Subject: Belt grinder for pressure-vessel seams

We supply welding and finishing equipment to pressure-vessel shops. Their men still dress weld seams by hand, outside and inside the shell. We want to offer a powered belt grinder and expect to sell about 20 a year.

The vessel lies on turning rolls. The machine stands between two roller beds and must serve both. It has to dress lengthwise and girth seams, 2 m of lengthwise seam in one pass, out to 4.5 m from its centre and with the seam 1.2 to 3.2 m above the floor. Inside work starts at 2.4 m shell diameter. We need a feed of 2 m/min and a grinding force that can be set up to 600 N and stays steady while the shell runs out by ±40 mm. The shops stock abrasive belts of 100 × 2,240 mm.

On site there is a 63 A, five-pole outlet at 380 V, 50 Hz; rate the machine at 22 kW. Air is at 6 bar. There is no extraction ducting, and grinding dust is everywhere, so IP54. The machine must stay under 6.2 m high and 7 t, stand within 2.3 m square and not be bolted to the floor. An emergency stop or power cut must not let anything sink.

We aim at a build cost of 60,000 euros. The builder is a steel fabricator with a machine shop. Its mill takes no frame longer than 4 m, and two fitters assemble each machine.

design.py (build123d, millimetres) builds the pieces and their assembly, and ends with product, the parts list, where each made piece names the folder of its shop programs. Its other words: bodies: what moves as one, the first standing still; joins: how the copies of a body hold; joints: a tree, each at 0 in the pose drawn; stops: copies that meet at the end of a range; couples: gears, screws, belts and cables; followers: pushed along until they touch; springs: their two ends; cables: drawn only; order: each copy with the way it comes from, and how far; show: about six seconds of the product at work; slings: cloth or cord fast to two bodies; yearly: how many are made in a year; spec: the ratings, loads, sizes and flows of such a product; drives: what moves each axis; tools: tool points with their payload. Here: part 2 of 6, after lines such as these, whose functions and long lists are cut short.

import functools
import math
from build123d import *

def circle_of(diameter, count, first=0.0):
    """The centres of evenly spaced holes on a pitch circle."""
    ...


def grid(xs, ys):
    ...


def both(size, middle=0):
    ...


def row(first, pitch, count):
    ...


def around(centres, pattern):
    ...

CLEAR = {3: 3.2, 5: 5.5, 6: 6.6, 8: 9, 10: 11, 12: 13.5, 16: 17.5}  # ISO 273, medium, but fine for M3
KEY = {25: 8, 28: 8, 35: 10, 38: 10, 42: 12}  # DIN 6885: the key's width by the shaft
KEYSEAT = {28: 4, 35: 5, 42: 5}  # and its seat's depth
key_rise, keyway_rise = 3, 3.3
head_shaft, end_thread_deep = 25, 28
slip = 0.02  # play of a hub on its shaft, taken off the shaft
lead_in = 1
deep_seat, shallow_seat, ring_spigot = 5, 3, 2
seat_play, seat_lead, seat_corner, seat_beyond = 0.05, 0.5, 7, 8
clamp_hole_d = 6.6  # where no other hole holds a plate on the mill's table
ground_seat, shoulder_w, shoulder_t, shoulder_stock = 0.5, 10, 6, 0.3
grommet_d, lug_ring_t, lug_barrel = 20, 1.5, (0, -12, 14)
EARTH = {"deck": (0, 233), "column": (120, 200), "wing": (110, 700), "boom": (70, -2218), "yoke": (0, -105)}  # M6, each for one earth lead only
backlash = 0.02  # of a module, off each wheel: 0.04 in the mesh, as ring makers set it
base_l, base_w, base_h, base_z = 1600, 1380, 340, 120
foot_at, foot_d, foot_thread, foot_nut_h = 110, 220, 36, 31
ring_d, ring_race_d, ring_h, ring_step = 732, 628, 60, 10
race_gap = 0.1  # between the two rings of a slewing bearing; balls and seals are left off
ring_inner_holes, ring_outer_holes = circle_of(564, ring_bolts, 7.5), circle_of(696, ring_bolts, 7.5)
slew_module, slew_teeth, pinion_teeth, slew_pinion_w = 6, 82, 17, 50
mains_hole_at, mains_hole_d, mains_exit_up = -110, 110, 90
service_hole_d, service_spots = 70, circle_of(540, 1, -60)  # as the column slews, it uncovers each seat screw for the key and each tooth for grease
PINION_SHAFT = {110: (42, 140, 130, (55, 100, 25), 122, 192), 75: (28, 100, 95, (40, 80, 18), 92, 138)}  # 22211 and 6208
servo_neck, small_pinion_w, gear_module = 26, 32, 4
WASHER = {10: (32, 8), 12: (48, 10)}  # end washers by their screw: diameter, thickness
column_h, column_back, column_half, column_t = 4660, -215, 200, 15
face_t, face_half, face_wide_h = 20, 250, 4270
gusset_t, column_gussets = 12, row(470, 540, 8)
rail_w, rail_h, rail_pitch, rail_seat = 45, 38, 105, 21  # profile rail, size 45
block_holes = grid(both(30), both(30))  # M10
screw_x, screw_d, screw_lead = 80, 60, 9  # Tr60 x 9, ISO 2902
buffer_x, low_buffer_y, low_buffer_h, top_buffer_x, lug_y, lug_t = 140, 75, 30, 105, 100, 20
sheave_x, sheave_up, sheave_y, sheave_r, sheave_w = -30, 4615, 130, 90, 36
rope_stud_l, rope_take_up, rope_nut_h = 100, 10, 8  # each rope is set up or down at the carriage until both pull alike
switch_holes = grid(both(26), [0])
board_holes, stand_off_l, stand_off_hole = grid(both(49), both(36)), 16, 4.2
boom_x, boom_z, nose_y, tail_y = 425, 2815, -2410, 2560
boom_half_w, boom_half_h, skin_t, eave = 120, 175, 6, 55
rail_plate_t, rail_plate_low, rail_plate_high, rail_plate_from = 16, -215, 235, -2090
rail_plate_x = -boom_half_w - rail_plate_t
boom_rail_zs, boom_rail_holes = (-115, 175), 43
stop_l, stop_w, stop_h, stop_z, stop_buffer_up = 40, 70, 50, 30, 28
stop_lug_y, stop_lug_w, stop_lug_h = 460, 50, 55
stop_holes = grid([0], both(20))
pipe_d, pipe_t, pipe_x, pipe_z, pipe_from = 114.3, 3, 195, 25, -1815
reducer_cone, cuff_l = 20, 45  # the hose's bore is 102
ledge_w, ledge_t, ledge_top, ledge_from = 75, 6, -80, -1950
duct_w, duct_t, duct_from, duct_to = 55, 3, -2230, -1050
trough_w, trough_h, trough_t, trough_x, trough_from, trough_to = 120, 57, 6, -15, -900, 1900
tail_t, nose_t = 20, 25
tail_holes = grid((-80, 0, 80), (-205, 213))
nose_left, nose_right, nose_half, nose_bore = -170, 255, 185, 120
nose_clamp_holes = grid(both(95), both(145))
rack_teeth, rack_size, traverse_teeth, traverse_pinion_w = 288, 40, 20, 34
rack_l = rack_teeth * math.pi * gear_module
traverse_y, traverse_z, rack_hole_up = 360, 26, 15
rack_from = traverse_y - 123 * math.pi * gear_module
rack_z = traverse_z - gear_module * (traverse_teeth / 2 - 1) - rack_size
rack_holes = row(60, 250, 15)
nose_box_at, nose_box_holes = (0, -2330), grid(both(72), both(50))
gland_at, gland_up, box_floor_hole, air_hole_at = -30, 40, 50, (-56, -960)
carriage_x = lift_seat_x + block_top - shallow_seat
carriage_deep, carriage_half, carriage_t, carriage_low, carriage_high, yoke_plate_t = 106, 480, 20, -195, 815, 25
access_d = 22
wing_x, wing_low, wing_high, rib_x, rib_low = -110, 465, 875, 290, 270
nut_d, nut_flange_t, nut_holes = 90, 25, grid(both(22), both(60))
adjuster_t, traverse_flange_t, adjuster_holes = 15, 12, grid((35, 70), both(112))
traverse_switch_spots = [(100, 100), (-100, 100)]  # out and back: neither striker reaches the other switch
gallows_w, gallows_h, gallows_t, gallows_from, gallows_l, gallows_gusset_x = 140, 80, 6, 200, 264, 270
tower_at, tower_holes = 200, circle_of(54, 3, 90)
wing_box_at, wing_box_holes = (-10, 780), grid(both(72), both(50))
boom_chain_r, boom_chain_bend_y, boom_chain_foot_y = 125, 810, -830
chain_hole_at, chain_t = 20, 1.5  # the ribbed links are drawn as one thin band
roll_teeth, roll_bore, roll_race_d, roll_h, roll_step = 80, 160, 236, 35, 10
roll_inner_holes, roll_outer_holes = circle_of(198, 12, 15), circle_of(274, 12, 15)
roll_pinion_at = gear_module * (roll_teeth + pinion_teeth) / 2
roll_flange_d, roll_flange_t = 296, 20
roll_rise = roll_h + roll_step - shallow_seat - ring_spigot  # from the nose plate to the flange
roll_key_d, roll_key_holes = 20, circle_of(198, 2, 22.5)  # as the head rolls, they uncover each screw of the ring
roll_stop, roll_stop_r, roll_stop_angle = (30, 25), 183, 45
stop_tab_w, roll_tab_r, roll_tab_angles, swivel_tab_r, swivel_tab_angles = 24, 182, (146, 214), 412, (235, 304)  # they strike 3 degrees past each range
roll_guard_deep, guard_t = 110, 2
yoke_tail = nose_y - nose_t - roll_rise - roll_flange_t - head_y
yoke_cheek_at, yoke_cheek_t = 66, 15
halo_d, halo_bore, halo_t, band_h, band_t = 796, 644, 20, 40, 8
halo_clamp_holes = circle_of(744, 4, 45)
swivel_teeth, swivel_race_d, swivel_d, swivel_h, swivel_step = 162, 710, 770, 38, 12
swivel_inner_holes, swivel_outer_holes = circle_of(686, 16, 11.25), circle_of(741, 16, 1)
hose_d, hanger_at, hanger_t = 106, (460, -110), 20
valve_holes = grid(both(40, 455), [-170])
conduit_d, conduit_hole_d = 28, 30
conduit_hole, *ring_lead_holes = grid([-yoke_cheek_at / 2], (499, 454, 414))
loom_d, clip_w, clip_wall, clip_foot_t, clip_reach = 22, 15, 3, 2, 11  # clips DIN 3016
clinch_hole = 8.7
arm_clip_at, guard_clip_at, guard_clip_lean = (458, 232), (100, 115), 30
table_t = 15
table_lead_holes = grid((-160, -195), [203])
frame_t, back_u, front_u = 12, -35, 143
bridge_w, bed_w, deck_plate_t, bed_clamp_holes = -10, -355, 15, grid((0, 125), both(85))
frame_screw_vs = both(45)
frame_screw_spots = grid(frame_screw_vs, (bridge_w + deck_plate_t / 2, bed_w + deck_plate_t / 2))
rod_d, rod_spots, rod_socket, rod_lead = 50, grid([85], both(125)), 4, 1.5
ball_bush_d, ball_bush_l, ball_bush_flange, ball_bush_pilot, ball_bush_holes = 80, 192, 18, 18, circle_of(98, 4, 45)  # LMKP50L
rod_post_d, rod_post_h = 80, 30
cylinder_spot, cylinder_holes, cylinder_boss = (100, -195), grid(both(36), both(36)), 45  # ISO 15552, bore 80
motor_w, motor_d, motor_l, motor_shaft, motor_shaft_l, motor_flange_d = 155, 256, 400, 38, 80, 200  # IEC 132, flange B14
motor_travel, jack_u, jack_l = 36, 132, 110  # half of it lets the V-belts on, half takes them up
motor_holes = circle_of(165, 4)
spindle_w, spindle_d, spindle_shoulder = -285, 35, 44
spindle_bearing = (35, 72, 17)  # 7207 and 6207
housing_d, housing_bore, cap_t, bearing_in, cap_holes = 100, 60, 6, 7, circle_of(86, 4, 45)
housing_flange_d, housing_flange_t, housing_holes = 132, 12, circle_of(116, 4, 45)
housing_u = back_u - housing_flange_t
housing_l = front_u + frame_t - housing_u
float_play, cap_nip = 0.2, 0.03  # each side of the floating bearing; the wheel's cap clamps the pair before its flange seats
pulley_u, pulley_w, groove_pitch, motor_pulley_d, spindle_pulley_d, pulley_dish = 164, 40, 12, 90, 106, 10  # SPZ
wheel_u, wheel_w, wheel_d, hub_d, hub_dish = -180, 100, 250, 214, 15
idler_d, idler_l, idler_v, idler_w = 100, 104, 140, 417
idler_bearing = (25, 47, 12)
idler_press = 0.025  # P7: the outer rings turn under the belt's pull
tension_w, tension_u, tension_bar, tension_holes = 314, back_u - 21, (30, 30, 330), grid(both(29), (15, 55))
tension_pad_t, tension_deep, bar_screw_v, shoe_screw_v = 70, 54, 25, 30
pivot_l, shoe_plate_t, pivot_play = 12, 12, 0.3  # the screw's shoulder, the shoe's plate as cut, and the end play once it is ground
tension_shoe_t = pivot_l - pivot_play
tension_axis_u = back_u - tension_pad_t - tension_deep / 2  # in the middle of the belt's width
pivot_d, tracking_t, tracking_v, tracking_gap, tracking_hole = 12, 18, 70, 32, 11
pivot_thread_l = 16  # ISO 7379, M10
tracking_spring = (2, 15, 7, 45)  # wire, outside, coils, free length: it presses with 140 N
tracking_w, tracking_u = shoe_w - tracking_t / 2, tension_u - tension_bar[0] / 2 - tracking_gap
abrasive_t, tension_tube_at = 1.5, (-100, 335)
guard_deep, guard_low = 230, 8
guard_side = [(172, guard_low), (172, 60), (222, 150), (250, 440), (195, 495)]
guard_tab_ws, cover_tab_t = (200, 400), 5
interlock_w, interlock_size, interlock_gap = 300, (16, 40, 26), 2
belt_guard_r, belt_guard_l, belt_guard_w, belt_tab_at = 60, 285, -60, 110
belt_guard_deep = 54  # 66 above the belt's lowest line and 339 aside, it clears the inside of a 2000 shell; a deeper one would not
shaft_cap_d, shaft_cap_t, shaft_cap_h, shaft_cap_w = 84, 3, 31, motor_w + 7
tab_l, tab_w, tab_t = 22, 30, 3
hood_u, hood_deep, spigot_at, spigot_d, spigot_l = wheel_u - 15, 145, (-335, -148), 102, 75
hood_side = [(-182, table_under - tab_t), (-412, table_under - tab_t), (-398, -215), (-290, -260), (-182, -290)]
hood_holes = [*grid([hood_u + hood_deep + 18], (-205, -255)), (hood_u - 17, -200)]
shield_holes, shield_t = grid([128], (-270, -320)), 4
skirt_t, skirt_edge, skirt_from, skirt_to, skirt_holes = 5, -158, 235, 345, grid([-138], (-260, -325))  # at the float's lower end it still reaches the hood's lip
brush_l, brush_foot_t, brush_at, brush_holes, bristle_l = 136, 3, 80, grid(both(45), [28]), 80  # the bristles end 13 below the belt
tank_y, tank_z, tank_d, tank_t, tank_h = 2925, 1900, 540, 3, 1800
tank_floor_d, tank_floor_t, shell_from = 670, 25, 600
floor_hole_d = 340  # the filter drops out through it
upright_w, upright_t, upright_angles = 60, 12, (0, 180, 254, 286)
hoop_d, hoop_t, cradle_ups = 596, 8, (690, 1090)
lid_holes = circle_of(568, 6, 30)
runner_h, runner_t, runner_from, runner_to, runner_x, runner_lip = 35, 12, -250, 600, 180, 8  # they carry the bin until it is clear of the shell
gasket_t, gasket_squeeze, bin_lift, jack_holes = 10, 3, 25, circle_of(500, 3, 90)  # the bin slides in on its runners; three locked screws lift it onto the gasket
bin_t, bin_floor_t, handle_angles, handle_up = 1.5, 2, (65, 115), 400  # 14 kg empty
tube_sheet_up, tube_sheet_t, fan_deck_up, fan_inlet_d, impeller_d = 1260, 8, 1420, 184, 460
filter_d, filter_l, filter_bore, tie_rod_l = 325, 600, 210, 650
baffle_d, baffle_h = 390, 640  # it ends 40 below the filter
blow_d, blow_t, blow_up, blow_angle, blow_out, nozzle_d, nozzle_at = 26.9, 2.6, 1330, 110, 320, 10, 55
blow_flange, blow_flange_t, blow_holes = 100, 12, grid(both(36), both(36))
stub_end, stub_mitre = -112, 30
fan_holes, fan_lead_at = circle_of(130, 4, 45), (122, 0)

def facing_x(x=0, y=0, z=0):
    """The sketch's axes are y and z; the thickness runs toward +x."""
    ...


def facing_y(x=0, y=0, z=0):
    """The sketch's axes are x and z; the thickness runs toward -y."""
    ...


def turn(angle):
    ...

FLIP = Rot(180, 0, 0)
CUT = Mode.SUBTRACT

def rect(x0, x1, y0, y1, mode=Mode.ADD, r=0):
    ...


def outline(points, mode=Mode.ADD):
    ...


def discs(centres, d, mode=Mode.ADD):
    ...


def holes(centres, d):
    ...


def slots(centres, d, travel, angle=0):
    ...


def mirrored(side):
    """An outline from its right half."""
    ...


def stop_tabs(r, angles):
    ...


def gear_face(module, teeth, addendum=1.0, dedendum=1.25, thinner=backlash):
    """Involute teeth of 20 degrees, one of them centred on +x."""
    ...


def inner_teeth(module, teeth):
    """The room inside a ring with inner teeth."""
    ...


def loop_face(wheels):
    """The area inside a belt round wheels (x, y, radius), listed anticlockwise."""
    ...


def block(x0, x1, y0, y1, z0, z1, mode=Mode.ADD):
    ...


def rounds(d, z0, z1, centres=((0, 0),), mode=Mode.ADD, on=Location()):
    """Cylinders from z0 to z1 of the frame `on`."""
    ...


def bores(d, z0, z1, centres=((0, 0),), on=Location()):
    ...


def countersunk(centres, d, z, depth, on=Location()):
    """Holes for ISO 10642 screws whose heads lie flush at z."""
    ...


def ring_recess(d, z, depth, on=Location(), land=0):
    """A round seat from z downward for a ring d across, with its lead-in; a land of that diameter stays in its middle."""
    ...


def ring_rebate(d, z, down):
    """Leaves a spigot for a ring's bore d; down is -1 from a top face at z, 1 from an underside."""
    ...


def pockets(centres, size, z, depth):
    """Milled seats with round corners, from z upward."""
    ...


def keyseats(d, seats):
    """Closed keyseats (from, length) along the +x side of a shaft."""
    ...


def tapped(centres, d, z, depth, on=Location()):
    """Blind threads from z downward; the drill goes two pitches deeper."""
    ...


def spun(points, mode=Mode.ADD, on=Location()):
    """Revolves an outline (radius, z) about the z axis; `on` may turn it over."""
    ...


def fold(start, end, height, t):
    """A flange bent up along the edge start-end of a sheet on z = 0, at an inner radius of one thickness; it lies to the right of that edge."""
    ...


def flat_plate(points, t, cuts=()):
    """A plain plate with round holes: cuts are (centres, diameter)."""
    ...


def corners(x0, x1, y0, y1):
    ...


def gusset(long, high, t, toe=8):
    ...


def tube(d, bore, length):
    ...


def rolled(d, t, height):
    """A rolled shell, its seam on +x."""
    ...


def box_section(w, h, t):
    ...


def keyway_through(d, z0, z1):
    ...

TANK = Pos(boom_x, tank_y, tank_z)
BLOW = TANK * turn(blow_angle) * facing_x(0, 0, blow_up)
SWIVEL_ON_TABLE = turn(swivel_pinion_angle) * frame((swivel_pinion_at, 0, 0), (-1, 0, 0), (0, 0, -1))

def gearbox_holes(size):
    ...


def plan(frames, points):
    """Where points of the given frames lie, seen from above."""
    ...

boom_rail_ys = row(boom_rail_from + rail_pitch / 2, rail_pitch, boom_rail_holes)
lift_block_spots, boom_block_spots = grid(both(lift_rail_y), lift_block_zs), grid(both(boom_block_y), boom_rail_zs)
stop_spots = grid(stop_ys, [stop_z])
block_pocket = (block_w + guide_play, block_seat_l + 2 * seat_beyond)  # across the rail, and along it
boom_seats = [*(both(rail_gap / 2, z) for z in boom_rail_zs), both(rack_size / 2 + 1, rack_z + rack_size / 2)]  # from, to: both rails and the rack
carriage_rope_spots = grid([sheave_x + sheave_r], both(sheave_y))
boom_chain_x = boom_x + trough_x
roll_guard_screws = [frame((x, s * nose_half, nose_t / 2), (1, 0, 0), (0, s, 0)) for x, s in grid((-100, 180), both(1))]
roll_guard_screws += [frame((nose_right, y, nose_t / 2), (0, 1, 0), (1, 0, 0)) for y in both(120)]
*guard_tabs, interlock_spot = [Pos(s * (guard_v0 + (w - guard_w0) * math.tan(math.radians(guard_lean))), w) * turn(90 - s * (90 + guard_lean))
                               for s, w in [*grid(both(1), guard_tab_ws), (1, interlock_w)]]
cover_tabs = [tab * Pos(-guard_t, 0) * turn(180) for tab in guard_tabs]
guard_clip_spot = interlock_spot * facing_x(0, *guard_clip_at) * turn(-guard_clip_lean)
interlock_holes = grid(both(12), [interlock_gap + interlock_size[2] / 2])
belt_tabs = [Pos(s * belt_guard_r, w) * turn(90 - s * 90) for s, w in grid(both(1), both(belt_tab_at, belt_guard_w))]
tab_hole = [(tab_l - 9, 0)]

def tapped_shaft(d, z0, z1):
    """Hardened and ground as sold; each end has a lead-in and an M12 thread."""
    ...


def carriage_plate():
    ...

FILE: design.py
def make_carriage_front():
    with BuildPart() as p:
        with BuildSketch():
            carriage_plate()
            holes(around(boom_block_spots, block_holes), CLEAR[10])
            holes(around(lift_block_spots, block_holes), access_d)
            holes(around(traverse_switch_spots, switch_holes), 5)
        extrude(amount=carriage_t)
        pockets(boom_block_spots, block_pocket[::-1], carriage_t - shallow_seat, shallow_seat)
    return p.part


def make_carriage_top():
    """Its tongue rests on the lift nut and takes the ropes."""
    tongue_x, inside = face_t + 14, carriage_half - carriage_t
    with BuildPart() as p:
        with BuildSketch():
            rect(carriage_x, carriage_x + carriage_deep, *both(inside))
            rect(tongue_x, carriage_x, *both(sheave_y + 28))
            holes([(screw_x, 0)], nut_d + 2)
            rect(tongue_x, screw_x, *both(nut_d / 2 + 1), CUT)
            holes(around([(screw_x, 0)], nut_holes), CLEAR[10])
            holes(carriage_rope_spots, 16)
        extrude(amount=yoke_plate_t)
    return p.part


def make_carriage_bottom():
    return flat_plate(corners(carriage_x, carriage_x + carriage_deep, *both(carriage_half - carriage_t)), carriage_t)


def make_carriage_wall():
    return flat_plate(corners(carriage_x, carriage_x + carriage_deep, carriage_low, carriage_high), carriage_t)


def make_stop_lug():
    """The boom's buffers strike these, so that no guide block is ever struck."""
    return flat_plate(corners(0, stop_lug_h, *both(stop_lug_w / 2)), lug_t)


def make_carriage_wing():
    """The near wall: a rib over the boom, and a wing beside the column for the lift chain."""
    front = carriage_x + carriage_deep
    plate = [(carriage_x, carriage_low), (front, carriage_low), (front, rib_low), (rib_x, rib_low + 40), (rib_x, wing_high), (wing_x, wing_high),
             (wing_x, wing_low), (carriage_x - 100, wing_low), (carriage_x, wing_low - 100)]
    return flat_plate(plate, carriage_t, [(around([wing_box_at], wing_box_holes) + [EARTH["wing"]], 6)])


def make_chain_gallows():
    """Holds the boom chain's fixed end and the signal tower."""
    with BuildPart() as p:
        with BuildSketch():
            box_section(gallows_w, gallows_h, gallows_t)
        extrude(amount=gallows_l)
        bores(6, gallows_h / 2 - gallows_t, gallows_h / 2, grid([-30], both(chain_hole_at, boom_chain_x - gallows_from)), facing_y())
        bores(5, -gallows_h / 2, gallows_t - gallows_h / 2, around([(0, tower_at)], tower_holes), facing_y())
        bores(grommet_d, -gallows_h / 2, gallows_t - gallows_h / 2, [(0, tower_at)], facing_y())
    return p.part


def make_gallows_cap():
    with BuildPart() as p:
        with BuildSketch():
            RectangleRounded(gallows_w, gallows_h, 2 * gallows_t)
        extrude(amount=gallows_t)
    return p.part


def make_adjuster_plate():
    """Its oversize holes set the pinion's depth in the rack."""
    with BuildPart() as p:
        with BuildSketch():
            rect(-95, 90, *both(135), r=10)
            Circle(PINION_SHAFT[75][4] / 2 + 0.5, mode=CUT)
            holes(adjuster_holes, 13)
        extrude(amount=adjuster_t)
        countersunk(gearbox_holes(75), 8, 0, adjuster_t, FLIP)
    return p.part


# ---------------------------------------------------------------- Boom
def make_rail_plate():
    with BuildPart() as p:
        with BuildSketch():
            rect(nose_y, rail_plate_from, -boom_half_h, boom_half_h + skin_t)
            rect(rail_plate_from, tail_y, rail_plate_low, rail_plate_high)
            holes(grid(boom_rail_ys, boom_rail_zs), 12)
            holes(around(stop_spots, stop_holes), 12)
            holes([(rack_from + at, rack_z + rack_hole_up) for at in rack_holes], 10)
        extrude(amount=rail_plate_t)
        for low, high in boom_seats:
            block(nose_y, tail_y, low, high, 0, ground_seat, CUT)
    return p.part


def make_boom_web():
    return flat_plate(corners(nose_y, tail_y, skin_t - boom_half_h, boom_half_h), skin_t)


def make_boom_bottom():
    return flat_plate(corners(*both(boom_half_w), nose_y, tail_y), skin_t)


def make_boom_top():
    """Its eave reaches over the inner third of the dust pipe, and stops short of the roll motor."""
    edge, eave_from = boom_half_w + eave, duct_from - 20
    plate = [(-boom_half_w, nose_y), (boom_half_w, nose_y), (boom_half_w, eave_from), (edge, eave_from), (edge, tail_y), (-boom_half_w, tail_y)]
    return flat_plate(plate, skin_t, [(around([nose_box_at], nose_box_holes), 6), ([nose_box_at], box_floor_hole), ([air_hole_at], 16), ([EARTH["boom"]], 6)])


def make_diaphragm():
    return flat_plate(corners(-boom_half_w, boom_half_w - skin_t, skin_t - boom_half_h, boom_half_h), skin_t, [([(0, 0)], 140)])


def make_keel_gusset():
    return gusset(80, -rail_plate_low - boom_half_h, gusset_t, 6)


def make_eave_gusset():
    return gusset(eave - 4, 55, skin_t, 14)


def make_pipe_ledge():
    with BuildPart() as p:
        block(0, ledge_w, 0, tail_y - ledge_from, 0, ledge_t)
    return p.part


def make_pipe_saddle():
    with BuildPart() as p:
        with BuildSketch():
            rect(boom_half_w, boom_half_w + ledge_w, ledge_top, pipe_z - 20)
            holes([(pipe_x, pipe_z)], pipe_d)
        extrude(amount=skin_t)
    return p.part


def make_dust_pipe():
    return tube(pipe_d, pipe_d - 2 * pipe_t, tail_y - pipe_from)


def make_pipe_reducer():
    """Butt-welded to the pipe; the hose goes over its spigot."""
    r, end = spigot_d / 2, reducer_cone + cuff_l
    with BuildPart() as p:
        spun([(pipe_d / 2 - pipe_t, 0), (pipe_d / 2, 0), (r, reducer_cone), (r, end - lead_in), (r - lead_in, end), (r - pipe_t, end), (r - pipe_t, reducer_cone)])
    return p.part


def channel(w, h, t, length):
    """Lies on its web, along z."""
    with BuildPart() as p:
        with BuildSketch():
            rect(*both(w / 2), 0, h)
            rect(*both(w / 2 - t), t, h, CUT)
        extrude(amount=length)
    return p.part


def make_cable_duct():
    return channel(duct_w, duct_w, duct_t, duct_to - duct_from)


def make_chain_trough():
    with BuildPart() as p:
        add(channel(trough_w, trough_h, trough_t, trough_to - trough_from))
        bores(6, -trough_t, 0, grid(both(chain_hole_at), [boom_chain_foot_y - 30 - trough_from]), facing_y())
    return p.part


def tail_outline():
    rect(rail_plate_x, boom_half_w + 10, -235, 243)
    rect(boom_half_w, pipe_x, ledge_top - 25, pipe_z + 75)
    discs([(pipe_x, pipe_z)], 150)


def make_tail_plate():
    with BuildPart() as p:
        with BuildSketch():
            tail_outline()
            holes([(pipe_x, pipe_z)], pipe_d - 2 * pipe_t)
            holes(tail_holes, CLEAR[16])
        extrude(amount=tail_t)
    return p.part


def make_nose_plate():
    with BuildPart() as p:
        with BuildSketch():
            rect(nose_left, nose_right, *both(nose_half))
            Circle(nose_bore / 2, mode=CUT)
            holes([(roll_pinion_at, 0)], 44)
            holes(roll_inner_holes, 10)
            holes(nose_clamp_holes, clamp_hole_d)
        extrude(amount=nose_t)
        ring_recess(roll_race_d, nose_t, shallow_seat)
        countersunk(around([(roll_pinion_at, 0)], gearbox_holes(50)), 8, nose_t, nose_t)
        for at in roll_guard_screws:
            tapped([(0, 0)], 6, 0, 18, at)
    return p.part


def make_rack():
    """Both ends lie in the middle of a gap."""
    pitch, slope = math.pi * gear_module, math.tan(math.radians(20))
    gap = pitch / 4 + backlash * gear_module / 2
    top, root = gap + gear_module * slope, gap - 1.25 * gear_module * slope
    floor = rack_size - 2.25 * gear_module
    teeth = [point for x in row(0, pitch, rack_teeth) for point in ((x + root, floor), (x + top, rack_size), (x + pitch - top, rack_size), (x + pitch - root, floor))]
    with BuildPart() as p:
        with BuildSketch():
            outline([(rack_l, floor), (rack_l, 0), (0, 0), (0, floor), *teeth])
            holes(grid(rack_holes, [rack_hole_up]), CLEAR[10])
        extrude(amount=rack_size)
    return p.part


def make_end_stop():
    """Its buffer stands on the +x face."""
    with BuildPart() as p:
        block(*both(stop_l / 2), *both(stop_w / 2), 0, stop_h)
        bores(CLEAR[12], 0, stop_h, stop_holes)
        tapped([(0, stop_buffer_up)], 10, stop_l / 2, 22, facing_x())
    return p.part


def make_roll_stop():
    with BuildPart() as p:
        block(*both(roll_stop[0] / 2), *both(roll_stop[1] / 2), 0, roll_rise + roll_flange_t)
    return p.part


def make_roll_guard():
    """Slides on from the pinion's side, round the yoke."""
    left, right, half, slot = nose_left + 15, nose_right - guard_t, nose_half - guard_t, roll_flange_d + 10
    with BuildPart() as p:
        with BuildSketch():
            rect(left, right, *both(half))
            Circle(slot / 2, mode=CUT)
            rect(left, 0, *both(slot / 2), CUT)
        extrude(amount=guard_t)
        fold((left, -half), (right - 2, -half), roll_guard_deep, guard_t)
        fold((right, 2 - half), (right, half - 2), roll_guard_deep, guard_t)
        fold((right - 2, half), (left, half), roll_guard_deep, guard_t)
        for at in roll_guard_screws:
            bores(CLEAR[6], -1, 3, on=Pos(0, 0, roll_guard_deep) * FLIP * at)
    return p.part


# ---------------------------------------------------------------- Yoke
def make_roll_flange():
    with BuildPart() as p:
        with BuildSketch():
            Circle(roll_flange_d / 2)
            stop_tabs(roll_tab_r, roll_tab_angles)
            holes([(0, -50)], 60)
            holes(roll_key_holes, roll_key_d)
            holes([EARTH["yoke"]], 6)
            holes(roll_outer_holes, CLEAR[10])
        extrude(amount=roll_flange_t)
        ring_rebate(roll_race_d + 2 * race_gap, 0, 1)
    return p.part


def make_ring_plate():
    with BuildPart() as p:
        with BuildSketch():
            Circle(halo_d / 2)
            outline(mirrored([(250, 290), (140, yoke_tail - 60), (140, yoke_tail)]))
            Circle(halo_bore / 2, mode=CUT)
            holes(swivel_inner_holes, CLEAR[8])
            holes(halo_clamp_holes, clamp_hole_d)
            holes([conduit_hole], conduit_hole_d)
            holes(ring_lead_holes, grommet_d)
        extrude(amount=halo_t)
        ring_recess(swivel_race_d, 0, shallow_seat, FLIP)
    return p.part


def make_ring_band():
    return rolled(halo_d, band_t, band_h)


def make_upper_cheek():
    return flat_plate([(355, 0), (yoke_tail, 0), (yoke_tail, 100), (yoke_tail - 45, 100), (355, 15)], yoke_cheek_t)


def make_lower_cheek():
    band_y = math.sqrt((halo_d / 2) ** 2 - (yoke_cheek_at - yoke_cheek_t / 2) ** 2)
    with BuildPart() as p:
        with BuildSketch():
            outline([(band_y, -halo_t), (band_y, -185), (band_y + 110, -185), (band_y + 110, -140), (yoke_tail, -140), (yoke_tail, -halo_t)])
            discs([(band_y + 55, -185)], 110)
            holes(valve_holes, 6)
        extrude(amount=yoke_cheek_t)
    return p.part


def make_conduit_arm():
    return flat_plate([(440, 0), (500, 0), (500, 245), (380, 245), (380, 215), (440, 185)], yoke_cheek_t, [([arm_clip_at], 6)])


def make_hose_hanger():
    x, w = hanger_at
    with BuildPart() as p:
        with BuildSketch():
            discs([hanger_at], hose_d + 32)
            rect(halo_d / 2, x, w, 0)
            rect(halo_d / 2 - 30, halo_d / 2, -halo_t - band_h - 3, 0, CUT)
            holes([hanger_at], hose_d + 4)
        extrude(amount=hanger_t)
    return p.part


# ---------------------------------------------------------------- Head
def make_swivel_table():
    """The belt's window is long enough to slip the belt off the wheel. Its tabs strike the near cheek and the hose's hanger."""
    half, far = guard_side[0][0] + 6, wheel_u - wheel_w - 15
    with BuildPart() as p:
        with BuildSketch():
            Circle(swivel_d / 2)
            stop_tabs(swivel_tab_r, swivel_tab_angles)
            rect(far, back_u + frame_t + 5, *both(half), CUT, 12)
            rect(front_u - 5, front_u + motor_shaft_l + belt_guard_deep + 25, *both(belt_guard_r + tab_l + 6), CUT, 5)
            rect(jack_u - 14, front_u + 10, *both(14), CUT, 5)
            holes(rod_spots, ball_bush_d + seat_play)
            holes(around(rod_spots, ball_bush_holes), 8)
            holes(hood_holes, 6)
            holes(table_lead_holes, grommet_d)
            holes([cylinder_spot], CLEAR[12])
            holes(plan([SWIVEL_ON_TABLE], [(0, 0)]), 44)
        extrude(amount=table_t)
        ring_rebate(swivel_race_d + 2 * race_gap, table_t, -1)
        countersunk(plan([SWIVEL_ON_TABLE], gearbox_holes(50)), 8, table_t, table_t)
        countersunk([(x, -y) for x, y in swivel_outer_holes], 8, 0, table_t, FLIP)
    return p.part


def frame_holes():
    """What both uprights of the slide have: the bore for the spindle's cartridge, the bridge and the bed."""
    holes([(0, spindle_w)], housing_d)
    holes(frame_screw_spots, CLEAR[8])


def make_back_plate():
    with BuildPart() as p:
        with BuildSketch():
            outline(mirrored([(150, bed_w - 3), (150, guard_low - 30), *guard_side]))
            discs(plan(guard_tabs, [(8, 0)]), 36)
            holes([(0, motor_w)], motor_d + motor_travel + 4)
            rect(*both(100), -190, -50, CUT, 20)
            frame_holes()
            holes(plan(guard_tabs, tab_hole) + shield_holes + skirt_holes, 6)
            holes(around([(0, tension_w)], tension_holes), 8)
            holes(around([(0, spindle_w)], housing_holes), 8)
            holes([tension_tube_at], grommet_d)
            slots([(tracking_v, tracking_w + (tension_on - tension_off) / 2)], 18, tension_on + tension_off, 90)
        extrude(amount=frame_t)
    return p.part


def make_front_plate():
    """The motor slides in its slots on the jack screw, to tension the V-belts."""
    reach, ear = motor_holes[0][0], 16
    with BuildPart() as p:
        with BuildSketch():
            with Locations((0, belt_guard_w)):
                SlotOverall(2 * belt_guard_l, 2 * belt_guard_r, rotation=90)
            rect(*both(belt_guard_r + 6), bed_w - 3, spindle_w + belt_guard_r, r=12)
            rect(*both(reach + ear), *both(motor_travel / 2 + ear, motor_w), r=12)
            rect(*both(2 * ear), motor_w, motor_w + reach + motor_travel / 2 + ear, r=12)
            discs(plan(belt_tabs, [(6, 0)]), 36)
            slots([(0, motor_w)], 66, motor_travel, 90)
            slots(around([(0, motor_w)], motor_holes), CLEAR[10], motor_travel, 90)
            frame_holes()
            holes(plan(belt_tabs, tab_hole), 6)
        extrude(amount=frame_t)
    return p.part


def end_threads(vs):
    """M8 in both ends of a plate that lies between the uprights."""
    tapped(grid(vs, [deck_plate_t / 2]), 8, front_u, 26, facing_x())
    tapped(grid(vs, [-deck_plate_t / 2]), 8, -back_u - frame_t, 26, facing_x() * FLIP)


def make_slide_bridge():
    u, v = cylinder_spot
    with BuildPart() as p:
        with BuildSketch():
            outline([(back_u + frame_t, -60), (u - 52, -130), (u - 52, v - 52), (u + 52, v - 52), (u + 52, -140), (front_u, -125), (front_u, 162), (55, 162), (back_u + frame_t, 60)])
            holes([cylinder_spot], cylinder_boss + seat_play)
            holes(rod_spots, CLEAR[12])
            holes([(jack_u, 0)], 12)
        extrude(amount=deck_plate_t)
        bores(rod_d + seat_play, 0, rod_socket, rod_spots)
        countersunk(around([(u, -v)], cylinder_holes), 10, 0, deck_plate_t, FLIP)
        end_threads(frame_screw_vs)
    return p.part


def make_slide_bed():
    with BuildPart() as p:
        with BuildSketch():
            outline([(back_u + frame_t, -150), (40, -170), (front_u, -170), (front_u, 170), (40, 170), (back_u + frame_t, 150)])
            rect(15, 105, *both(70), CUT, 20)
            holes(bed_clamp_holes, clamp_hole_d)
            holes(rod_spots, CLEAR[12])
        extrude(amount=deck_plate_t)
        bores(rod_d + seat_play, deck_plate_t - rod_socket, deck_plate_t, rod_spots)
        end_threads(frame_screw_vs)
    return p.part


def make_guide_rod():
    """Its ends sit in the sockets of bed and bridge."""
    return tapped_shaft(rod_d, -rod_socket, bridge_w - bed_w - deck_plate_t + rod_socket)


def make_rod_post():
    """Set on the rod with retaining compound: it widens its foot and seats the bellows."""
    r, bore = rod_post_d / 2, (rod_d + 0.1) / 2
    with BuildPart() as p:
        spun([(bore, 0), (r, 0), (r, rod_post_h - lead_in), (r - lead_in, rod_post_h), (bore + lead_in, rod_post_h), (bore, rod_post_h - lead_in)])
    return p.part


def make_spindle_housing():
    """With spindle, bearings and caps it is a cartridge, set on the bench. Its flange is screwed to the back plate; its barrel slides in both plates' bores."""
    seat, wide, r = spindle_bearing[1] / 2, spindle_bearing[2], (housing_d - seat_play) / 2
    fixed, floating = bearing_in + 2 * wide, housing_l - bearing_in - wide - float_play
    with BuildPart() as p:
        spun([(seat + lead_in, 0), (housing_flange_d / 2, 0), (housing_flange_d / 2, housing_flange_t), (r, housing_flange_t), (r, housing_l - lead_in), (r - lead_in, housing_l),
              (seat + lead_in, housing_l), (seat, housing_l - lead_in), (seat, floating), (housing_bore / 2, floating), (housing_bore / 2, fixed), (seat, fixed), (seat, lead_in)])
        bores(CLEAR[8], 0, housing_flange_t, housing_holes)
        tapped(cap_holes, 5, housing_l, 14)
        tapped(cap_holes, 5, 0, 14, FLIP)
    return p.part


def bearing_cap(reach):
    """It seats on the housing's turned end. Its bore is a gap seal on the sleeve."""
    r, gap, rim = (spindle_bearing[1] - 0.05) / 2, spindle_shoulder / 2 + 0.25, housing_d / 2 - 0.25
    with BuildPart() as p:
        spun([(gap, cap_t), (rim, cap_t), (rim, 0), (r, 0), (r, lead_in - reach), (r - lead_in, -reach), (r - 6, -reach), (r - 6, 3 - reach), (gap, 3 - reach)])
        countersunk(cap_holes, 5, cap_t, cap_t)
    return p.part


def make_wheel_cap():
    return bearing_cap(bearing_in + cap_nip)


def make_pulley_cap():
    return bearing_cap(bearing_in - float_play)


fixed_u = housing_u + bearing_in
floating_u = housing_u + housing_l - bearing_in - spindle_bearing[2]
sleeve_u = floating_u + spindle_bearing[2]
hub_face_u = wheel_u + wheel_w - hub_dish
spindle_keys = [(wheel_u + hub_dish + 10, 50), (pulley_u + 2, 25)]  # from, length


def make_spindle():
    r, slim, big = spindle_d / 2, (spindle_d - slip) / 2, spindle_shoulder / 2  # only the bearings' seats are full size
    start, end, inner = wheel_u + hub_dish + 1, pulley_u + pulley_w - pulley_dish - 1, fixed_u + 2 * spindle_bearing[2]
    with BuildPart() as p:
        spun([(0, start), (r - lead_in, start), (slim, start + lead_in), (slim, fixed_u - 3), (r, fixed_u), (r, inner), (big, inner), (big, floating_u), (r, floating_u),
              (r, sleeve_u), (slim, sleeve_u + 3), (slim, end - lead_in), (r - lead_in, end), (0, end)])
        tapped([(0, 0)], 12, end, end_thread_deep)
        tapped([(0, 0)], 12, -start, end_thread_deep, FLIP)
        keyseats(spindle_d, spindle_keys)
    return p.part


def make_wheel_sleeve():
    return tube(spindle_shoulder, spindle_d + 0.1, fixed_u - hub_face_u)


def make_pulley_sleeve():
    return tube(spindle_shoulder, spindle_d + 0.1, pulley_u - sleeve_u)


groove_ats = row(pulley_w / 2 - groove_pitch, groove_pitch, 3)
groove_slope = math.tan(math.radians(19))  # SPZ: 38 degrees, 8.5 wide at the datum, 2 above and 9 below it


def v_rim(datum_d):
    """The outline (radius, z) over a pulley's three grooves."""
    r, top, bottom = datum_d / 2, 4.25 + 2 * groove_slope, 4.25 - 9 * groove_slope
    return [(r + 2, 0), *(point for z in groove_ats for point in ((r + 2, z - top), (r - 9, z - bottom), (r - 9, z + bottom), (r + 2, z + top))), (r + 2, pulley_w)]


def make_spindle_pulley():
    """Its end washer lies in a recess, so that the guard can be shallow."""
    r, dish, floor = spindle_d / 2, WASHER[12][0] / 2 + 1, pulley_w - pulley_dish
    with BuildPart() as p:
        spun([(r, lead_in), (r + lead_in, 0), *v_rim(spindle_pulley_d), (dish, pulley_w), (dish, floor), (r, floor)])
        keyway_through(spindle_d, 0, pulley_w)
    return p.part


def make_motor_pulley():
    r, boss, end = motor_shaft / 2, front_u + 3 - pulley_u, front_u + motor_shaft_l + 1 - pulley_u
    with BuildPart() as p:
        spun([(r, boss + lead_in), (r + lead_in, boss), (30, boss), (30, 0), *v_rim(motor_pulley_d), (27, pulley_w), (27, end), (r, end)])
        keyway_through(motor_shaft, boss, end)
    return p.part


def make_wheel_hub():
    r, rim, dish = spindle_d / 2, hub_d / 2, hub_d / 2 - 14
    with BuildPart() as p:
        spun([(r, hub_dish), (dish - 8, hub_dish), (dish, 0), (rim, 0), (rim, wheel_w), (dish, wheel_w), (dish - 8, wheel_w - hub_dish),
              (r + lead_in, wheel_w - hub_dish), (r, wheel_w - hub_dish - lead_in)])
        keyway_through(spindle_d, 0, wheel_w)
    return p.part


def make_idler():
    seat, wide, r = (idler_bearing[1] - idler_press) / 2, idler_bearing[2] + 2, idler_d / 2
    with BuildPart() as p:
        spun([(seat + lead_in, 0), (r - 1, 0), (r, 25), (r, idler_l - 25), (r - 1, idler_l), (seat + lead_in, idler_l), (seat, idler_l - lead_in), (seat, idler_l - wide),
              (seat - 3, idler_l - wide), (seat - 3, wide), (seat, wide), (seat, lead_in)])  # crowned, so that the belt tracks
    return p.part


idler_collar = tension_u - tension_bar[0] / 2 - (wheel_u + wheel_w)


def make_idler_axle():
    r, top = idler_bearing[0] / 2, wheel_w + idler_collar
    with BuildPart() as p:
        spun([(0, 0), (r - lead_in, 0), (r, lead_in), (r, wheel_w), (r + 3, wheel_w), (r + 3, top), (0, top)])
        tapped([(0, 0)], 10, top, end_thread_deep)
        tapped([(0, 0)], 10, 0, end_thread_deep, FLIP)
    return p.part


def make_tension_pad():
    with BuildPart() as p:
        block(*both(45), 5, 65, -tension_pad_t, 0)
        bores(CLEAR[8], -tension_pad_t, 0, tension_holes)
    return p.part


def make_tracking_plate():
    """On the cylinder's head: it holds the shoe's pivot and the thread for the tracking knob."""
    with BuildPart() as p:
        block(tension_axis_u - tension_deep / 2, tracking_u, -60, tracking_v + 12, 0, tracking_t)
        bores(10, 0, tracking_t, [(tension_axis_u, 0)])
        countersunk(grid([tension_axis_u], both(shoe_screw_v)), 8, tracking_t, tracking_t)
        tapped([(tracking_v, tracking_t / 2)], 8, tracking_u, 28, facing_x())
    return p.part


def make_tension_shoe():
    """It turns on its pivot in the middle of the belt's width, where the belt's pull doesn't tip it. Both faces are ground."""
    plate = corners(tension_axis_u - tension_deep / 2, tension_u + tension_bar[0] / 2, *both(45))
    return flat_plate(plate, tension_shoe_t, [(grid([tension_u], both(bar_screw_v)), CLEAR[8]), ([(tension_axis_u, 0)], pivot_d)])


def make_tracking_spring():
    wire, outside, *_ = tracking_spring
    return tube(outside, outside - 2 * wire, tracking_gap)


def make_tension_bar():
    """The tracking knob turns it against the spring while the belt runs, 1 degree a turn, and so steers both idlers."""
    thick, high, length = tension_bar
    with BuildPart() as p:
        block(*both(length / 2), *both(high / 2), 0, thick)
        countersunk(grid(both(idler_v), [0]), 10, thick, thick)
        bores(tracking_hole, 0, thick, [(tracking_v, tracking_w - idler_w)])
        bores(8, *both(high / 2), grid(both(bar_screw_v), [thick / 2]), facing_y())
    return p.part

def make_guard_cover():
    """It comes off on four knobs for a belt change; its ear faces the interlock."""
    with BuildPart() as p:
        with BuildSketch():
            outline(mirrored(guard_side))
            discs(plan([interlock_spot], [(4, 0)]), interlock_size[1] + 8)
            holes(plan(cover_tabs, tab_hole), CLEAR[6])
            slots(grid([0], row(motor_w - 80, 20, 9)), 8, 140)  # the motor breathes here
        extrude(amount=guard_t)
    return p.part


def make_guard_band():
    low = (guard_side[0][0], guard_low - 50)
    with BuildPart() as p:
        with BuildSketch() as s:
            outline(mirrored([low, *guard_side[1:]]))
            fillet(s.vertices(), 2 * guard_t)
            offset(amount=-guard_t, mode=CUT)
            rect(*both(low[0]), low[1], guard_low, CUT)
        extrude(amount=guard_deep - guard_t)
        bores(CLEAR[5], -2 * guard_t, guard_t, interlock_holes, interlock_spot * facing_x())
        bores(clinch_hole, -2 * guard_t, guard_t, on=guard_clip_spot)
    return p.part


def half_slot(inset=0, mode=Mode.ADD):
    """One half of the V-belt guard's outline: square at y = 0, round at its far end."""
    r = belt_guard_r - inset
    rect(-r, r, 0, belt_guard_l - belt_guard_r, mode)
    discs([(0, belt_guard_l - belt_guard_r)], 2 * r, mode)


def make_belt_guard_cover():
    with BuildPart() as p:
        with BuildSketch():
            SlotOverall(2 * belt_guard_l, 2 * belt_guard_r, rotation=90)
            holes([(0, shaft_cap_w - belt_guard_w)], shaft_cap_d - 2 * shaft_cap_t)
        extrude(amount=guard_t)
    return p.part


def make_shaft_cap():
    """The boss on the V-belt guard, over the motor's shaft."""
    r, t, h = shaft_cap_d / 2, shaft_cap_t, shaft_cap_h
    with BuildPart() as p:
        spun([(r - t, 0), (r, 0), (r, h - 2), (r - 2, h), (0, h), (0, h - t), (r - t, h - t)])
    return p.part


def make_belt_guard_band():
    with BuildPart() as p:
        with BuildSketch():
            half_slot()
            half_slot(guard_t, CUT)
        extrude(amount=belt_guard_deep - guard_t)
    return p.part


def tab(t, hole):
    with BuildPart() as p:
        with BuildSketch() as s:
            rect(0, tab_l, *both(tab_w / 2))
            fillet(s.vertices().group_by(Axis.X)[-1], 8)
            holes(tab_hole, hole)
        extrude(amount=t)
    return p.part


def make_guard_tab():
    return tab(tab_t, CLEAR[6])


def make_cover_tab():
    return tab(cover_tab_t, 6)


def make_hood_roof():
    with BuildPart() as p:
        with BuildSketch():
            rect(hood_u, hood_u + hood_deep, hood_side[1][0], hood_side[0][0])
            rect(hood_u + hood_deep, hood_u + hood_deep + 30, -270, hood_side[0][0])
            rect(hood_u - 30, hood_u, -218, hood_side[0][0])
            holes(hood_holes, CLEAR[6])
        extrude(amount=tab_t)
    return p.part


def make_hood_far_side():
    """It ends short of the wheel, so that the belt slips off past it."""
    return flat_plate(hood_side, guard_t)


def make_hood_near_side():
    return flat_plate(hood_side, guard_t, [([spigot_at], spigot_d - 2 * guard_t)])


def make_hood_wrap():
    (mouth, top), (back, _), (knee_v, knee_w), *_, (before_v, before_w), (lip_v, lip_w) = hood_side
    with BuildPart() as p:
        with BuildSketch() as s:
            outline([(mouth + 40, top + 40), (back + (back - knee_v) * 40 / (top - knee_w), top + 40), *hood_side[2:-1],
                     (mouth + 40, lip_w + 40 * (lip_w - before_w) / (lip_v - before_v))])
            fillet(s.vertices(), 2 * guard_t)
            offset(amount=-guard_t, mode=CUT)
            with Locations(Pos(lip_v, lip_w) * turn(math.degrees(math.atan2(lip_w - before_w, lip_v - before_v)))):
                rect(0, 100, -20, 30, CUT)
            rect(mouth + 20, 0, lip_w - 40, 0, CUT)
            rect(-450, 0, top - 0.3, 0, CUT)
        extrude(amount=hood_deep - 2 * guard_t)
    return p.part


def make_hood_spigot():
    return tube(spigot_d, spigot_d - 2 * guard_t, spigot_l)


def make_skirt_plate():
    """It holds the strip brush between wheel and hood."""
    with BuildPart() as p:
        with BuildSketch():
            rect(skirt_edge, -128, skirt_from, skirt_to)
            holes([(v, -w) for v, w in skirt_holes], CLEAR[6])
        extrude(amount=skirt_t)
        fold((skirt_edge, skirt_to), (skirt_edge, skirt_from), 150, skirt_t)
        bores(5, skirt_edge - 2 * skirt_t, skirt_edge - skirt_t, [(skirt_to - y, brush_at + x) for x, y in brush_holes], facing_x())
    return p.part


def make_spark_shield():
    with BuildPart() as p:
        with BuildSketch():
            outline([(112, 255), (250, 255), (250, 345), (112, 338)])
            holes([(v, -w) for v, w in shield_holes], CLEAR[6])
        extrude(amount=shield_t)
        fold((250, 255), (250, 345), 150, shield_t)
    return p.part


# ---------------------------------------------------------------- Dust collector
inlet_over_floor = boom_z + pipe_z - tank_z
mount_y = tail_y + 2 * tail_t - tank_y


def inlet_rim(far):
    """The inlet's outline, cut square to the sheet, on a plane so many radii from the axis."""
    middle, rim = math.asin(2 * pipe_x / tank_d), []
    for x, z in circle_of(pipe_d + 0.4, 36):
        angle = math.asin((pipe_x + x) / (tank_d / 2 - tank_t * min(max(0.5 + x / 20, 0), 1))) - middle
        rim.append(Vector(far * tank_d / 2 * math.tan(angle), -far * tank_d / 2, inlet_over_floor - shell_from + z).rotate(Axis.Z, math.degrees(middle)))
    return rim


def make_collector_shell():
    with BuildPart() as p:
        add(rolled(tank_d, tank_t, tank_h - shell_from), rotation=(0, 0, 90))
        loft([Face(Wire(Edge.make_spline(inlet_rim(far), periodic=True))) for far in (0.8, 1.1)], ruled=True, mode=CUT)  # the dust enters along the wall
        bores(blow_d + 0.4, 0, tank_d, on=Pos(0, 0, -shell_from) * TANK.inverse() * BLOW)
    return p.part


def hoop_cuts():
    Circle(tank_d / 2, mode=CUT)
    for angle in upright_angles:
        with Locations(turn(angle) * Pos(tank_d / 2 + upright_t / 2 - 1.75, 0)):
            Rectangle(upright_t + 4.5, upright_w + 1, mode=CUT)


def make_collector_hoop():
    """One at the top takes the lid's screws; its twin stiffens the shell's lower edge."""
    with BuildPart() as p:
        with BuildSketch():
            Circle(hoop_d / 2)
            hoop_cuts()
            holes(lid_holes, 8)
        extrude(amount=hoop_t)
    return p.part


def make_collector_cradle():
    with BuildPart() as p:
        with BuildSketch():
            Circle(hoop_d / 2)
            outline(mirrored([(125, mount_y), (170, -230)]))
            hoop_cuts()
        extrude(amount=hoop_t)
    return p.part


def make_collector_mount():
    with BuildPart() as p:
        with BuildSketch():
            tail_outline()
            holes([(pipe_x, pipe_z)], pipe_d - 2 * pipe_t)
            holes(tail_holes, 16)
        extrude(amount=tail_t)
    return p.part


def make_inlet_stub():
    """Its inner end is mitred, to clear the baffle."""
    with BuildPart() as p:
        rounds(pipe_d, -pipe_d, stub_end - mount_y)
        bores(pipe_d - 2 * pipe_t, -pipe_d, stub_end - mount_y)
        split(bisect_by=Plane.XY.rotated((0, stub_mitre, 0)))
    return p.part


def make_collector_lug():
    with BuildPart() as p:
        with BuildSketch() as s:
            rect(0, 50, 0, 130)
            fillet(s.vertices().group_by(Axis.Y)[-1].sort_by(Axis.X)[-1], 24)
            holes([(26, 104)], 24)
        extrude(amount=hoop_t)
    return p.part


def make_collector_upright():
    with BuildPart() as p:
        block(0, upright_t, *both(upright_w / 2), 0, tank_h - tank_floor_t)
    return p.part


def make_collector_floor():
    with BuildPart() as p:
        with BuildSketch():
            Circle(tank_floor_d / 2)
            Circle(floor_hole_d / 2, mode=CUT)
            holes(jack_holes, 12)
        extrude(amount=tank_floor_t)
    return p.part


def make_bin_runner():
    """Should its screws work loose, the bin settles behind the lip."""
    lip, top = math.ceil(math.sqrt((bin_d / 2) ** 2 - (runner_x - runner_t / 2) ** 2)) + 3, runner_h + runner_lip
    return flat_plate([(runner_from, 0), (runner_to, 0), (runner_to, runner_h), (lip + 60, runner_h), (lip + 12, top), (lip, top), (lip, runner_h), (runner_from, runner_h)], runner_t)


bin_d, bin_from = tank_d - 6, tank_floor_t + runner_h + bin_lift


def make_bin_shell():
    return rolled(bin_d, bin_t, shell_from - gasket_t + gasket_squeeze - bin_from - bin_floor_t - tank_t)


def make_bin_rim():
    return tube(bin_d, tank_d - 36, tank_t)


def make_bin_floor():
    with BuildPart() as p:
        rounds(bin_d, 0, bin_floor_t)
    return p.part


def make_bin_gasket():
    return tube(tank_d - 2, tank_d - 30, gasket_t)


def make_bin_seat():
    return tube(tank_d - 2 * tank_t, tank_d - 60, tube_sheet_t)


def make_tube_sheet():
    """The filter hangs under it on a tie rod, in the bar across its opening."""
    with BuildPart() as p:
        with BuildSketch():
            Circle(tank_d / 2 - tank_t)
            Circle(filter_bore / 2, mode=CUT)
            Rectangle(30, filter_d, rotation=blow_angle)
            holes([(0, 0)], 12)
        extrude(amount=tube_sheet_t)
    return p.part


def make_fan_deck():
    return tube(tank_d - 2 * tank_t, fan_inlet_d, tank_t)


def make_blow_tube():
    """Its far end butts on the shell; two holes blow down into the filter."""
    with BuildPart() as p:
        rounds(blow_d, tank_t + 0.5 - tank_d / 2, blow_out)
        bores(blow_d - 2 * blow_t, -tank_d / 2, blow_out)
        bores(nozzle_d, 0, blow_d, grid([0], both(nozzle_at)), facing_y())
    return p.part


def make_blow_flange():
    return flat_plate(corners(*both(blow_flange / 2), *both(blow_flange / 2)), blow_flange_t, [([(0, 0)], 21), (blow_holes, 8)])


def make_spark_baffle():
    return rolled(baffle_d, guard_t, baffle_h)


def make_collector_lid():
    with BuildPart() as p:
        with BuildSketch():
            Circle(hoop_d / 2)
            holes(lid_holes + fan_holes, CLEAR[8])
            holes([fan_lead_at], grommet_d)
            with PolarLocations(190, 24):
                SlotOverall(100, 10, mode=CUT)  # the clean air leaves here
        extrude(amount=hoop_t)
    return p.part


# ---------------------------------------------------------------- Bought: fasteners and bearings
def hexagon(across, z0, z1, mode=Mode.ADD):
    corners_ = [Vector(x, y, z0) for x, y in circle_of(across / math.cos(math.radians(30)), 6)]
    extrude(Face(Wire.make_polygon(corners_)), amount=z1 - z0, dir=(0, 0, 1), mode=mode)


@functools.cache
def make_screw(standard, d, length):
    socket = {3: 2.5, 5: 4, 6: 5, 8: 6, 10: 8, 12: 10, 16: 14}[d]
    with BuildPart() as p:
        if standard == "ISO4762":
            rounds({3: 5.5, 5: 8.5, 6: 10, 8: 13, 10: 16, 12: 18, 16: 24}[d], 0, d)
            hexagon(socket, d / 2, d, CUT)
        elif standard == "ISO10642":
            spun([(0, 0), (1.12 * d, 0), (d / 2, -0.62 * d), (0, -0.62 * d)])
        elif standard == "ISO7380":
            spun([(0, 0), (0.875 * d, 0), (0.8 * d, 0.22 * d), (0.38 * d, 0.55 * d), (0, 0.55 * d)])
        else:
            hexagon(1.5 * d, 0, 0.625 * d)
        rounds(d, -length, 0)
        if standard == "ISO10642":
            hexagon(socket - 2, -0.4 * d, 0, CUT)
    return p.part


def make_nut(d, across, high):
    with BuildPart() as p:
        hexagon(across, 0, high)
        bores(d, 0, high)
    return p.part


def make_grommet():
    """Its rim lies on z = 0."""
    r = grommet_d / 2 + 0.25
    with BuildPart() as p:
        spun([(5.5, 2), (13, 2), (13, 0), (r, 0), (r, -6), (5.5, -6)])
    return p.part


def clip_eye(d):
    return clip_reach + d / 2, clip_wall + d / 2


def make_cable_clip(d):
    """Its foot lies on z = 0 and what it holds runs along x. Band and lining are drawn as one"""
    with BuildPart() as p:
        with BuildSketch(Plane.YZ):
            rect(-clip_w / 2, clip_eye(d)[0], 0, clip_foot_t)
            discs([clip_eye(d)], d + 2 * clip_wall)
            holes([clip_eye(d)], d)
        extrude(amount=clip_w / 2, both=True)
        bores(CLEAR[6], 0, clip_foot_t)
    return p.part


def make_cable_bush():
    """Its rim lies on z = 0."""
    r = mains_hole_d / 2
    with BuildPart() as p:
        spun([(r - 6, 3), (r + 9, 3), (r + 9, 0), (r + 0.25, 0), (r + 0.25, -column_t), (r - 6, -column_t)])
    return p.part


def make_service_plug():
    r = service_hole_d / 2
    with BuildPart() as p:
        spun([(0, 3), (r + 3, 3), (r + 5, 0), (r + 0.25, 0), (r + 0.25, -12), (r - 3, -12), (r - 3, 0), (0, 0)])
    return p.part


def make_wing_nut():
    """DIN 315, M12."""
    with BuildPart() as p:
        spun([(0, 0), (12, 0), (9.6, 15.6), (0, 15.6)])
        with BuildSketch(Plane.XZ):
            outline(mirrored([(10, 5.5), (23, 14.4), (30, 27.6), (20, 31.2), (9, 15.6)]))
        extrude(amount=2.4, both=True)
        bores(12, 0, 32)
    return p.part


def make_tie_rod():
    with BuildPart() as p:
        rounds(12, -tie_rod_l, 0)
    return p.part


def make_star_knob(d, thread, length, neck):
    """Its neck bears on z = 0; its stud points down."""
    with BuildPart() as p:
        with BuildSketch(Plane.XY.offset(neck)):
            Circle(d / 2)
            holes(circle_of(1.2 * d, 7), 0.35 * d)
        extrude(amount=0.4 * d)
        rounds(thread + 8, 0, neck)
        rounds(thread, -length, 0)
    return p.part


def make_strip_brush():
    """Its foot lies on z = 0 and its bristles point along -y. They are drawn as one"""
    with BuildPart() as p:
        block(*both(brush_l / 2), 0, 40, 0, brush_foot_t)
        block(*both(brush_l / 2), 0, 14, 0, 8)
        block(*both(brush_l / 2 - 1), -bristle_l, 5, 2, 6)
        bores(CLEAR[5], 0, brush_foot_t, brush_holes)
    return p.part


def make_pivot_screw():
    """ISO 7379; its shoulder seats on z = 0 and leaves the shoe free."""
    with BuildPart() as p:
        rounds(10, -pivot_thread_l, 0)
        rounds(pivot_d - 0.05, 0, pivot_l)
        rounds(18, pivot_l, pivot_l + 9)
        hexagon(6, pivot_l + 4, pivot_l + 9, CUT)
    return p.part


def make_bin_handle():
    """Its feet stand on x = 0."""
    with BuildPart() as p:
        with BuildLine(Plane.XZ):
            FilletPolyline((0, -70), (50, -70), (50, 70), (0, 70), radius=20)
        with BuildSketch(Plane.YZ):
            discs([(0, -70)], 12)
        sweep()
    return p.part


def make_hose_cuff():
    """The hose's end under its worm-drive clamp, drawn tight on the spigot."""
    with BuildPart() as p:
        rounds(hose_d, 0, cuff_l)
        rounds(hose_d + 2, *both(6, cuff_l / 2))
        block(*both(14), hose_d / 2 - 2, hose_d / 2 + 11, *both(7, cuff_l / 2))
        rounds(8, 14, 24, [(hose_d / 2 + 6, cuff_l / 2)], on=facing_x())
        bores(spigot_d, 0, cuff_l)
    return p.part


def make_earth_lug():
    """An angled ring lug; its serrated washer is drawn as part of the ring"""
    x, y, high = lug_barrel
    with BuildPart() as p:
        with BuildSketch():
            add(loop_face([(x, y, 4), (0, 0, 6)]))
            holes([(0, 0)], 6.4)
        extrude(amount=lug_ring_t)
        rounds(7, 0, high, [(x, y)])
    return p.part


def make_clip_nut():
    """Self-clinching: its body lies on z = 0 and its shank in the sheet."""
    with BuildPart() as p:
        rounds(11, 0, 4)
        rounds(clinch_hole, -0.9, 0)
        bores(6, -0.9, 4)
    return p.part


def make_stand_off():
    """Self-clinching: its head lies flush in the sheet's far face, on z = 0."""
    with BuildPart() as p:
        rounds(stand_off_hole, 0, stand_off_l)
        bores(3, 0, stand_off_l)
    return p.part


def race_d(bore, outside):
    return bore + round(0.32 * (outside - bore))


def make_inner_race(bore, outside, wide):
    return tube(race_d(bore, outside), bore, wide)


def make_outer_race(bore, outside, wide):
    return tube(outside, race_d(bore, outside) + 0.1, wide)


def make_key(d, length):
    with BuildPart() as p:
        with BuildSketch():
            SlotOverall(length, KEY[d], rotation=90)
        extrude(amount=KEYSEAT[d] + key_rise)
    return p.part


def make_levelling_foot():
    with BuildPart() as p:
        spun([(0, 0), (foot_d / 2, 0), (foot_d / 2, 22), (32, base_z - foot_nut_h - 4), (0, base_z - foot_nut_h - 4)])
        rounds(foot_thread, 0, 200)
        hexagon(24, 200, 220)
    return p.part


def make_buffer(high):
    """Rubber on a steel plate, with an M10 stud."""
    with BuildPart() as p:
        spun([(0, 0), (20, 0), (20, high - 6), (15, high), (0, high)])
        rounds(10, -18, 0)
    return p.part


def make_rope_socket():
    with BuildPart() as p:
        rounds(16, -24, 0)
        hexagon(24, 0, 14)
        spun([(0, 14), (11, 14), (11, 80), (8, 90), (0, 90)])
    return p.part


def make_rope_stud():
    """Its stud turns on the swaged sleeve, so that it screws in without twisting the rope. Both are drawn as one"""
    neck = rope_nut_h + rope_take_up
    with BuildPart() as p:
        rounds(16, -yoke_plate_t - rope_take_up, neck)
        hexagon(24, neck, neck + 10)
        spun([(0, neck), (9, neck), (9, rope_stud_l - 10), (7, rope_stud_l), (0, rope_stud_l)])
    return p.part


# ---------------------------------------------------------------- Bought: rings and guides
def make_slew_inner_ring():
    with BuildPart() as p:
        with BuildSketch():
            Circle(ring_race_d / 2)
            add(inner_teeth(slew_module, slew_teeth), mode=CUT)
            holes(ring_inner_holes, CLEAR[16])
        extrude(amount=ring_h)
        bores(26, ring_h - 17, ring_h, ring_inner_holes)
    return p.part


def make_slew_outer_ring():
    with BuildPart() as p:
        with BuildSketch():
            Circle(ring_d / 2)
            Circle(ring_race_d / 2 + race_gap, mode=CUT)
            holes(ring_outer_holes, CLEAR[16])
        extrude(amount=ring_h)
        rounds(9, ring_d / 2 - 2, ring_d / 2 + 12, [(0, ring_h / 2)], on=turn(30) * facing_y())  # grease nipple
    return p.part


def make_roll_inner_ring():
    with BuildPart() as p:
        rounds(roll_race_d, 0, roll_h)
        bores(roll_bore, 0, roll_h)
        bores(CLEAR[10], 0, roll_h, roll_inner_holes)
        bores(18, roll_h - 11, roll_h, roll_inner_holes)
    return p.part


def make_roll_outer_ring():
    with BuildPart() as p:
        with BuildSketch():
            add(gear_face(gear_module, roll_teeth))
            Circle(roll_race_d / 2 + race_gap, mode=CUT)
            holes(roll_outer_holes, 10)
        extrude(amount=roll_h)
    return p.part


def make_swivel_inner_ring():
    with BuildPart() as p:
        with BuildSketch():
            Circle(swivel_race_d / 2)
            add(inner_teeth(gear_module, swivel_teeth), mode=CUT)
            holes(swivel_inner_holes, 8)
        extrude(amount=swivel_h)
    return p.part


def make_swivel_outer_ring():
    with BuildPart() as p:
        with BuildSketch():
            Circle(swivel_d / 2)
            Circle(swivel_race_d / 2 + race_gap, mode=CUT)
            holes(swivel_outer_holes, 8)
        extrude(amount=swivel_h)
    return p.part


def rail_section(play=0.0, mode=Mode.ADD):
    half, waist = rail_w / 2 + play, rail_w / 2 - 6 + play
    outline(mirrored([(half, 0), (half, 12 + play), (waist, 18 + play), (waist, 23 - play), (half, 29 - play), (half, rail_h - 4 + play), (half - 4, rail_h + play)]), mode)


def make_rail(count):
    """Lies along y on z = 0."""
    spots = grid([0], row(rail_pitch / 2, rail_pitch, count))
    with BuildPart() as p:
        with BuildSketch(Plane.XZ):
            rail_section()
        extrude(amount=-count * rail_pitch)
        bores(14, 0, rail_h, spots)
        bores(20, rail_seat, rail_h, spots)
    return p.part
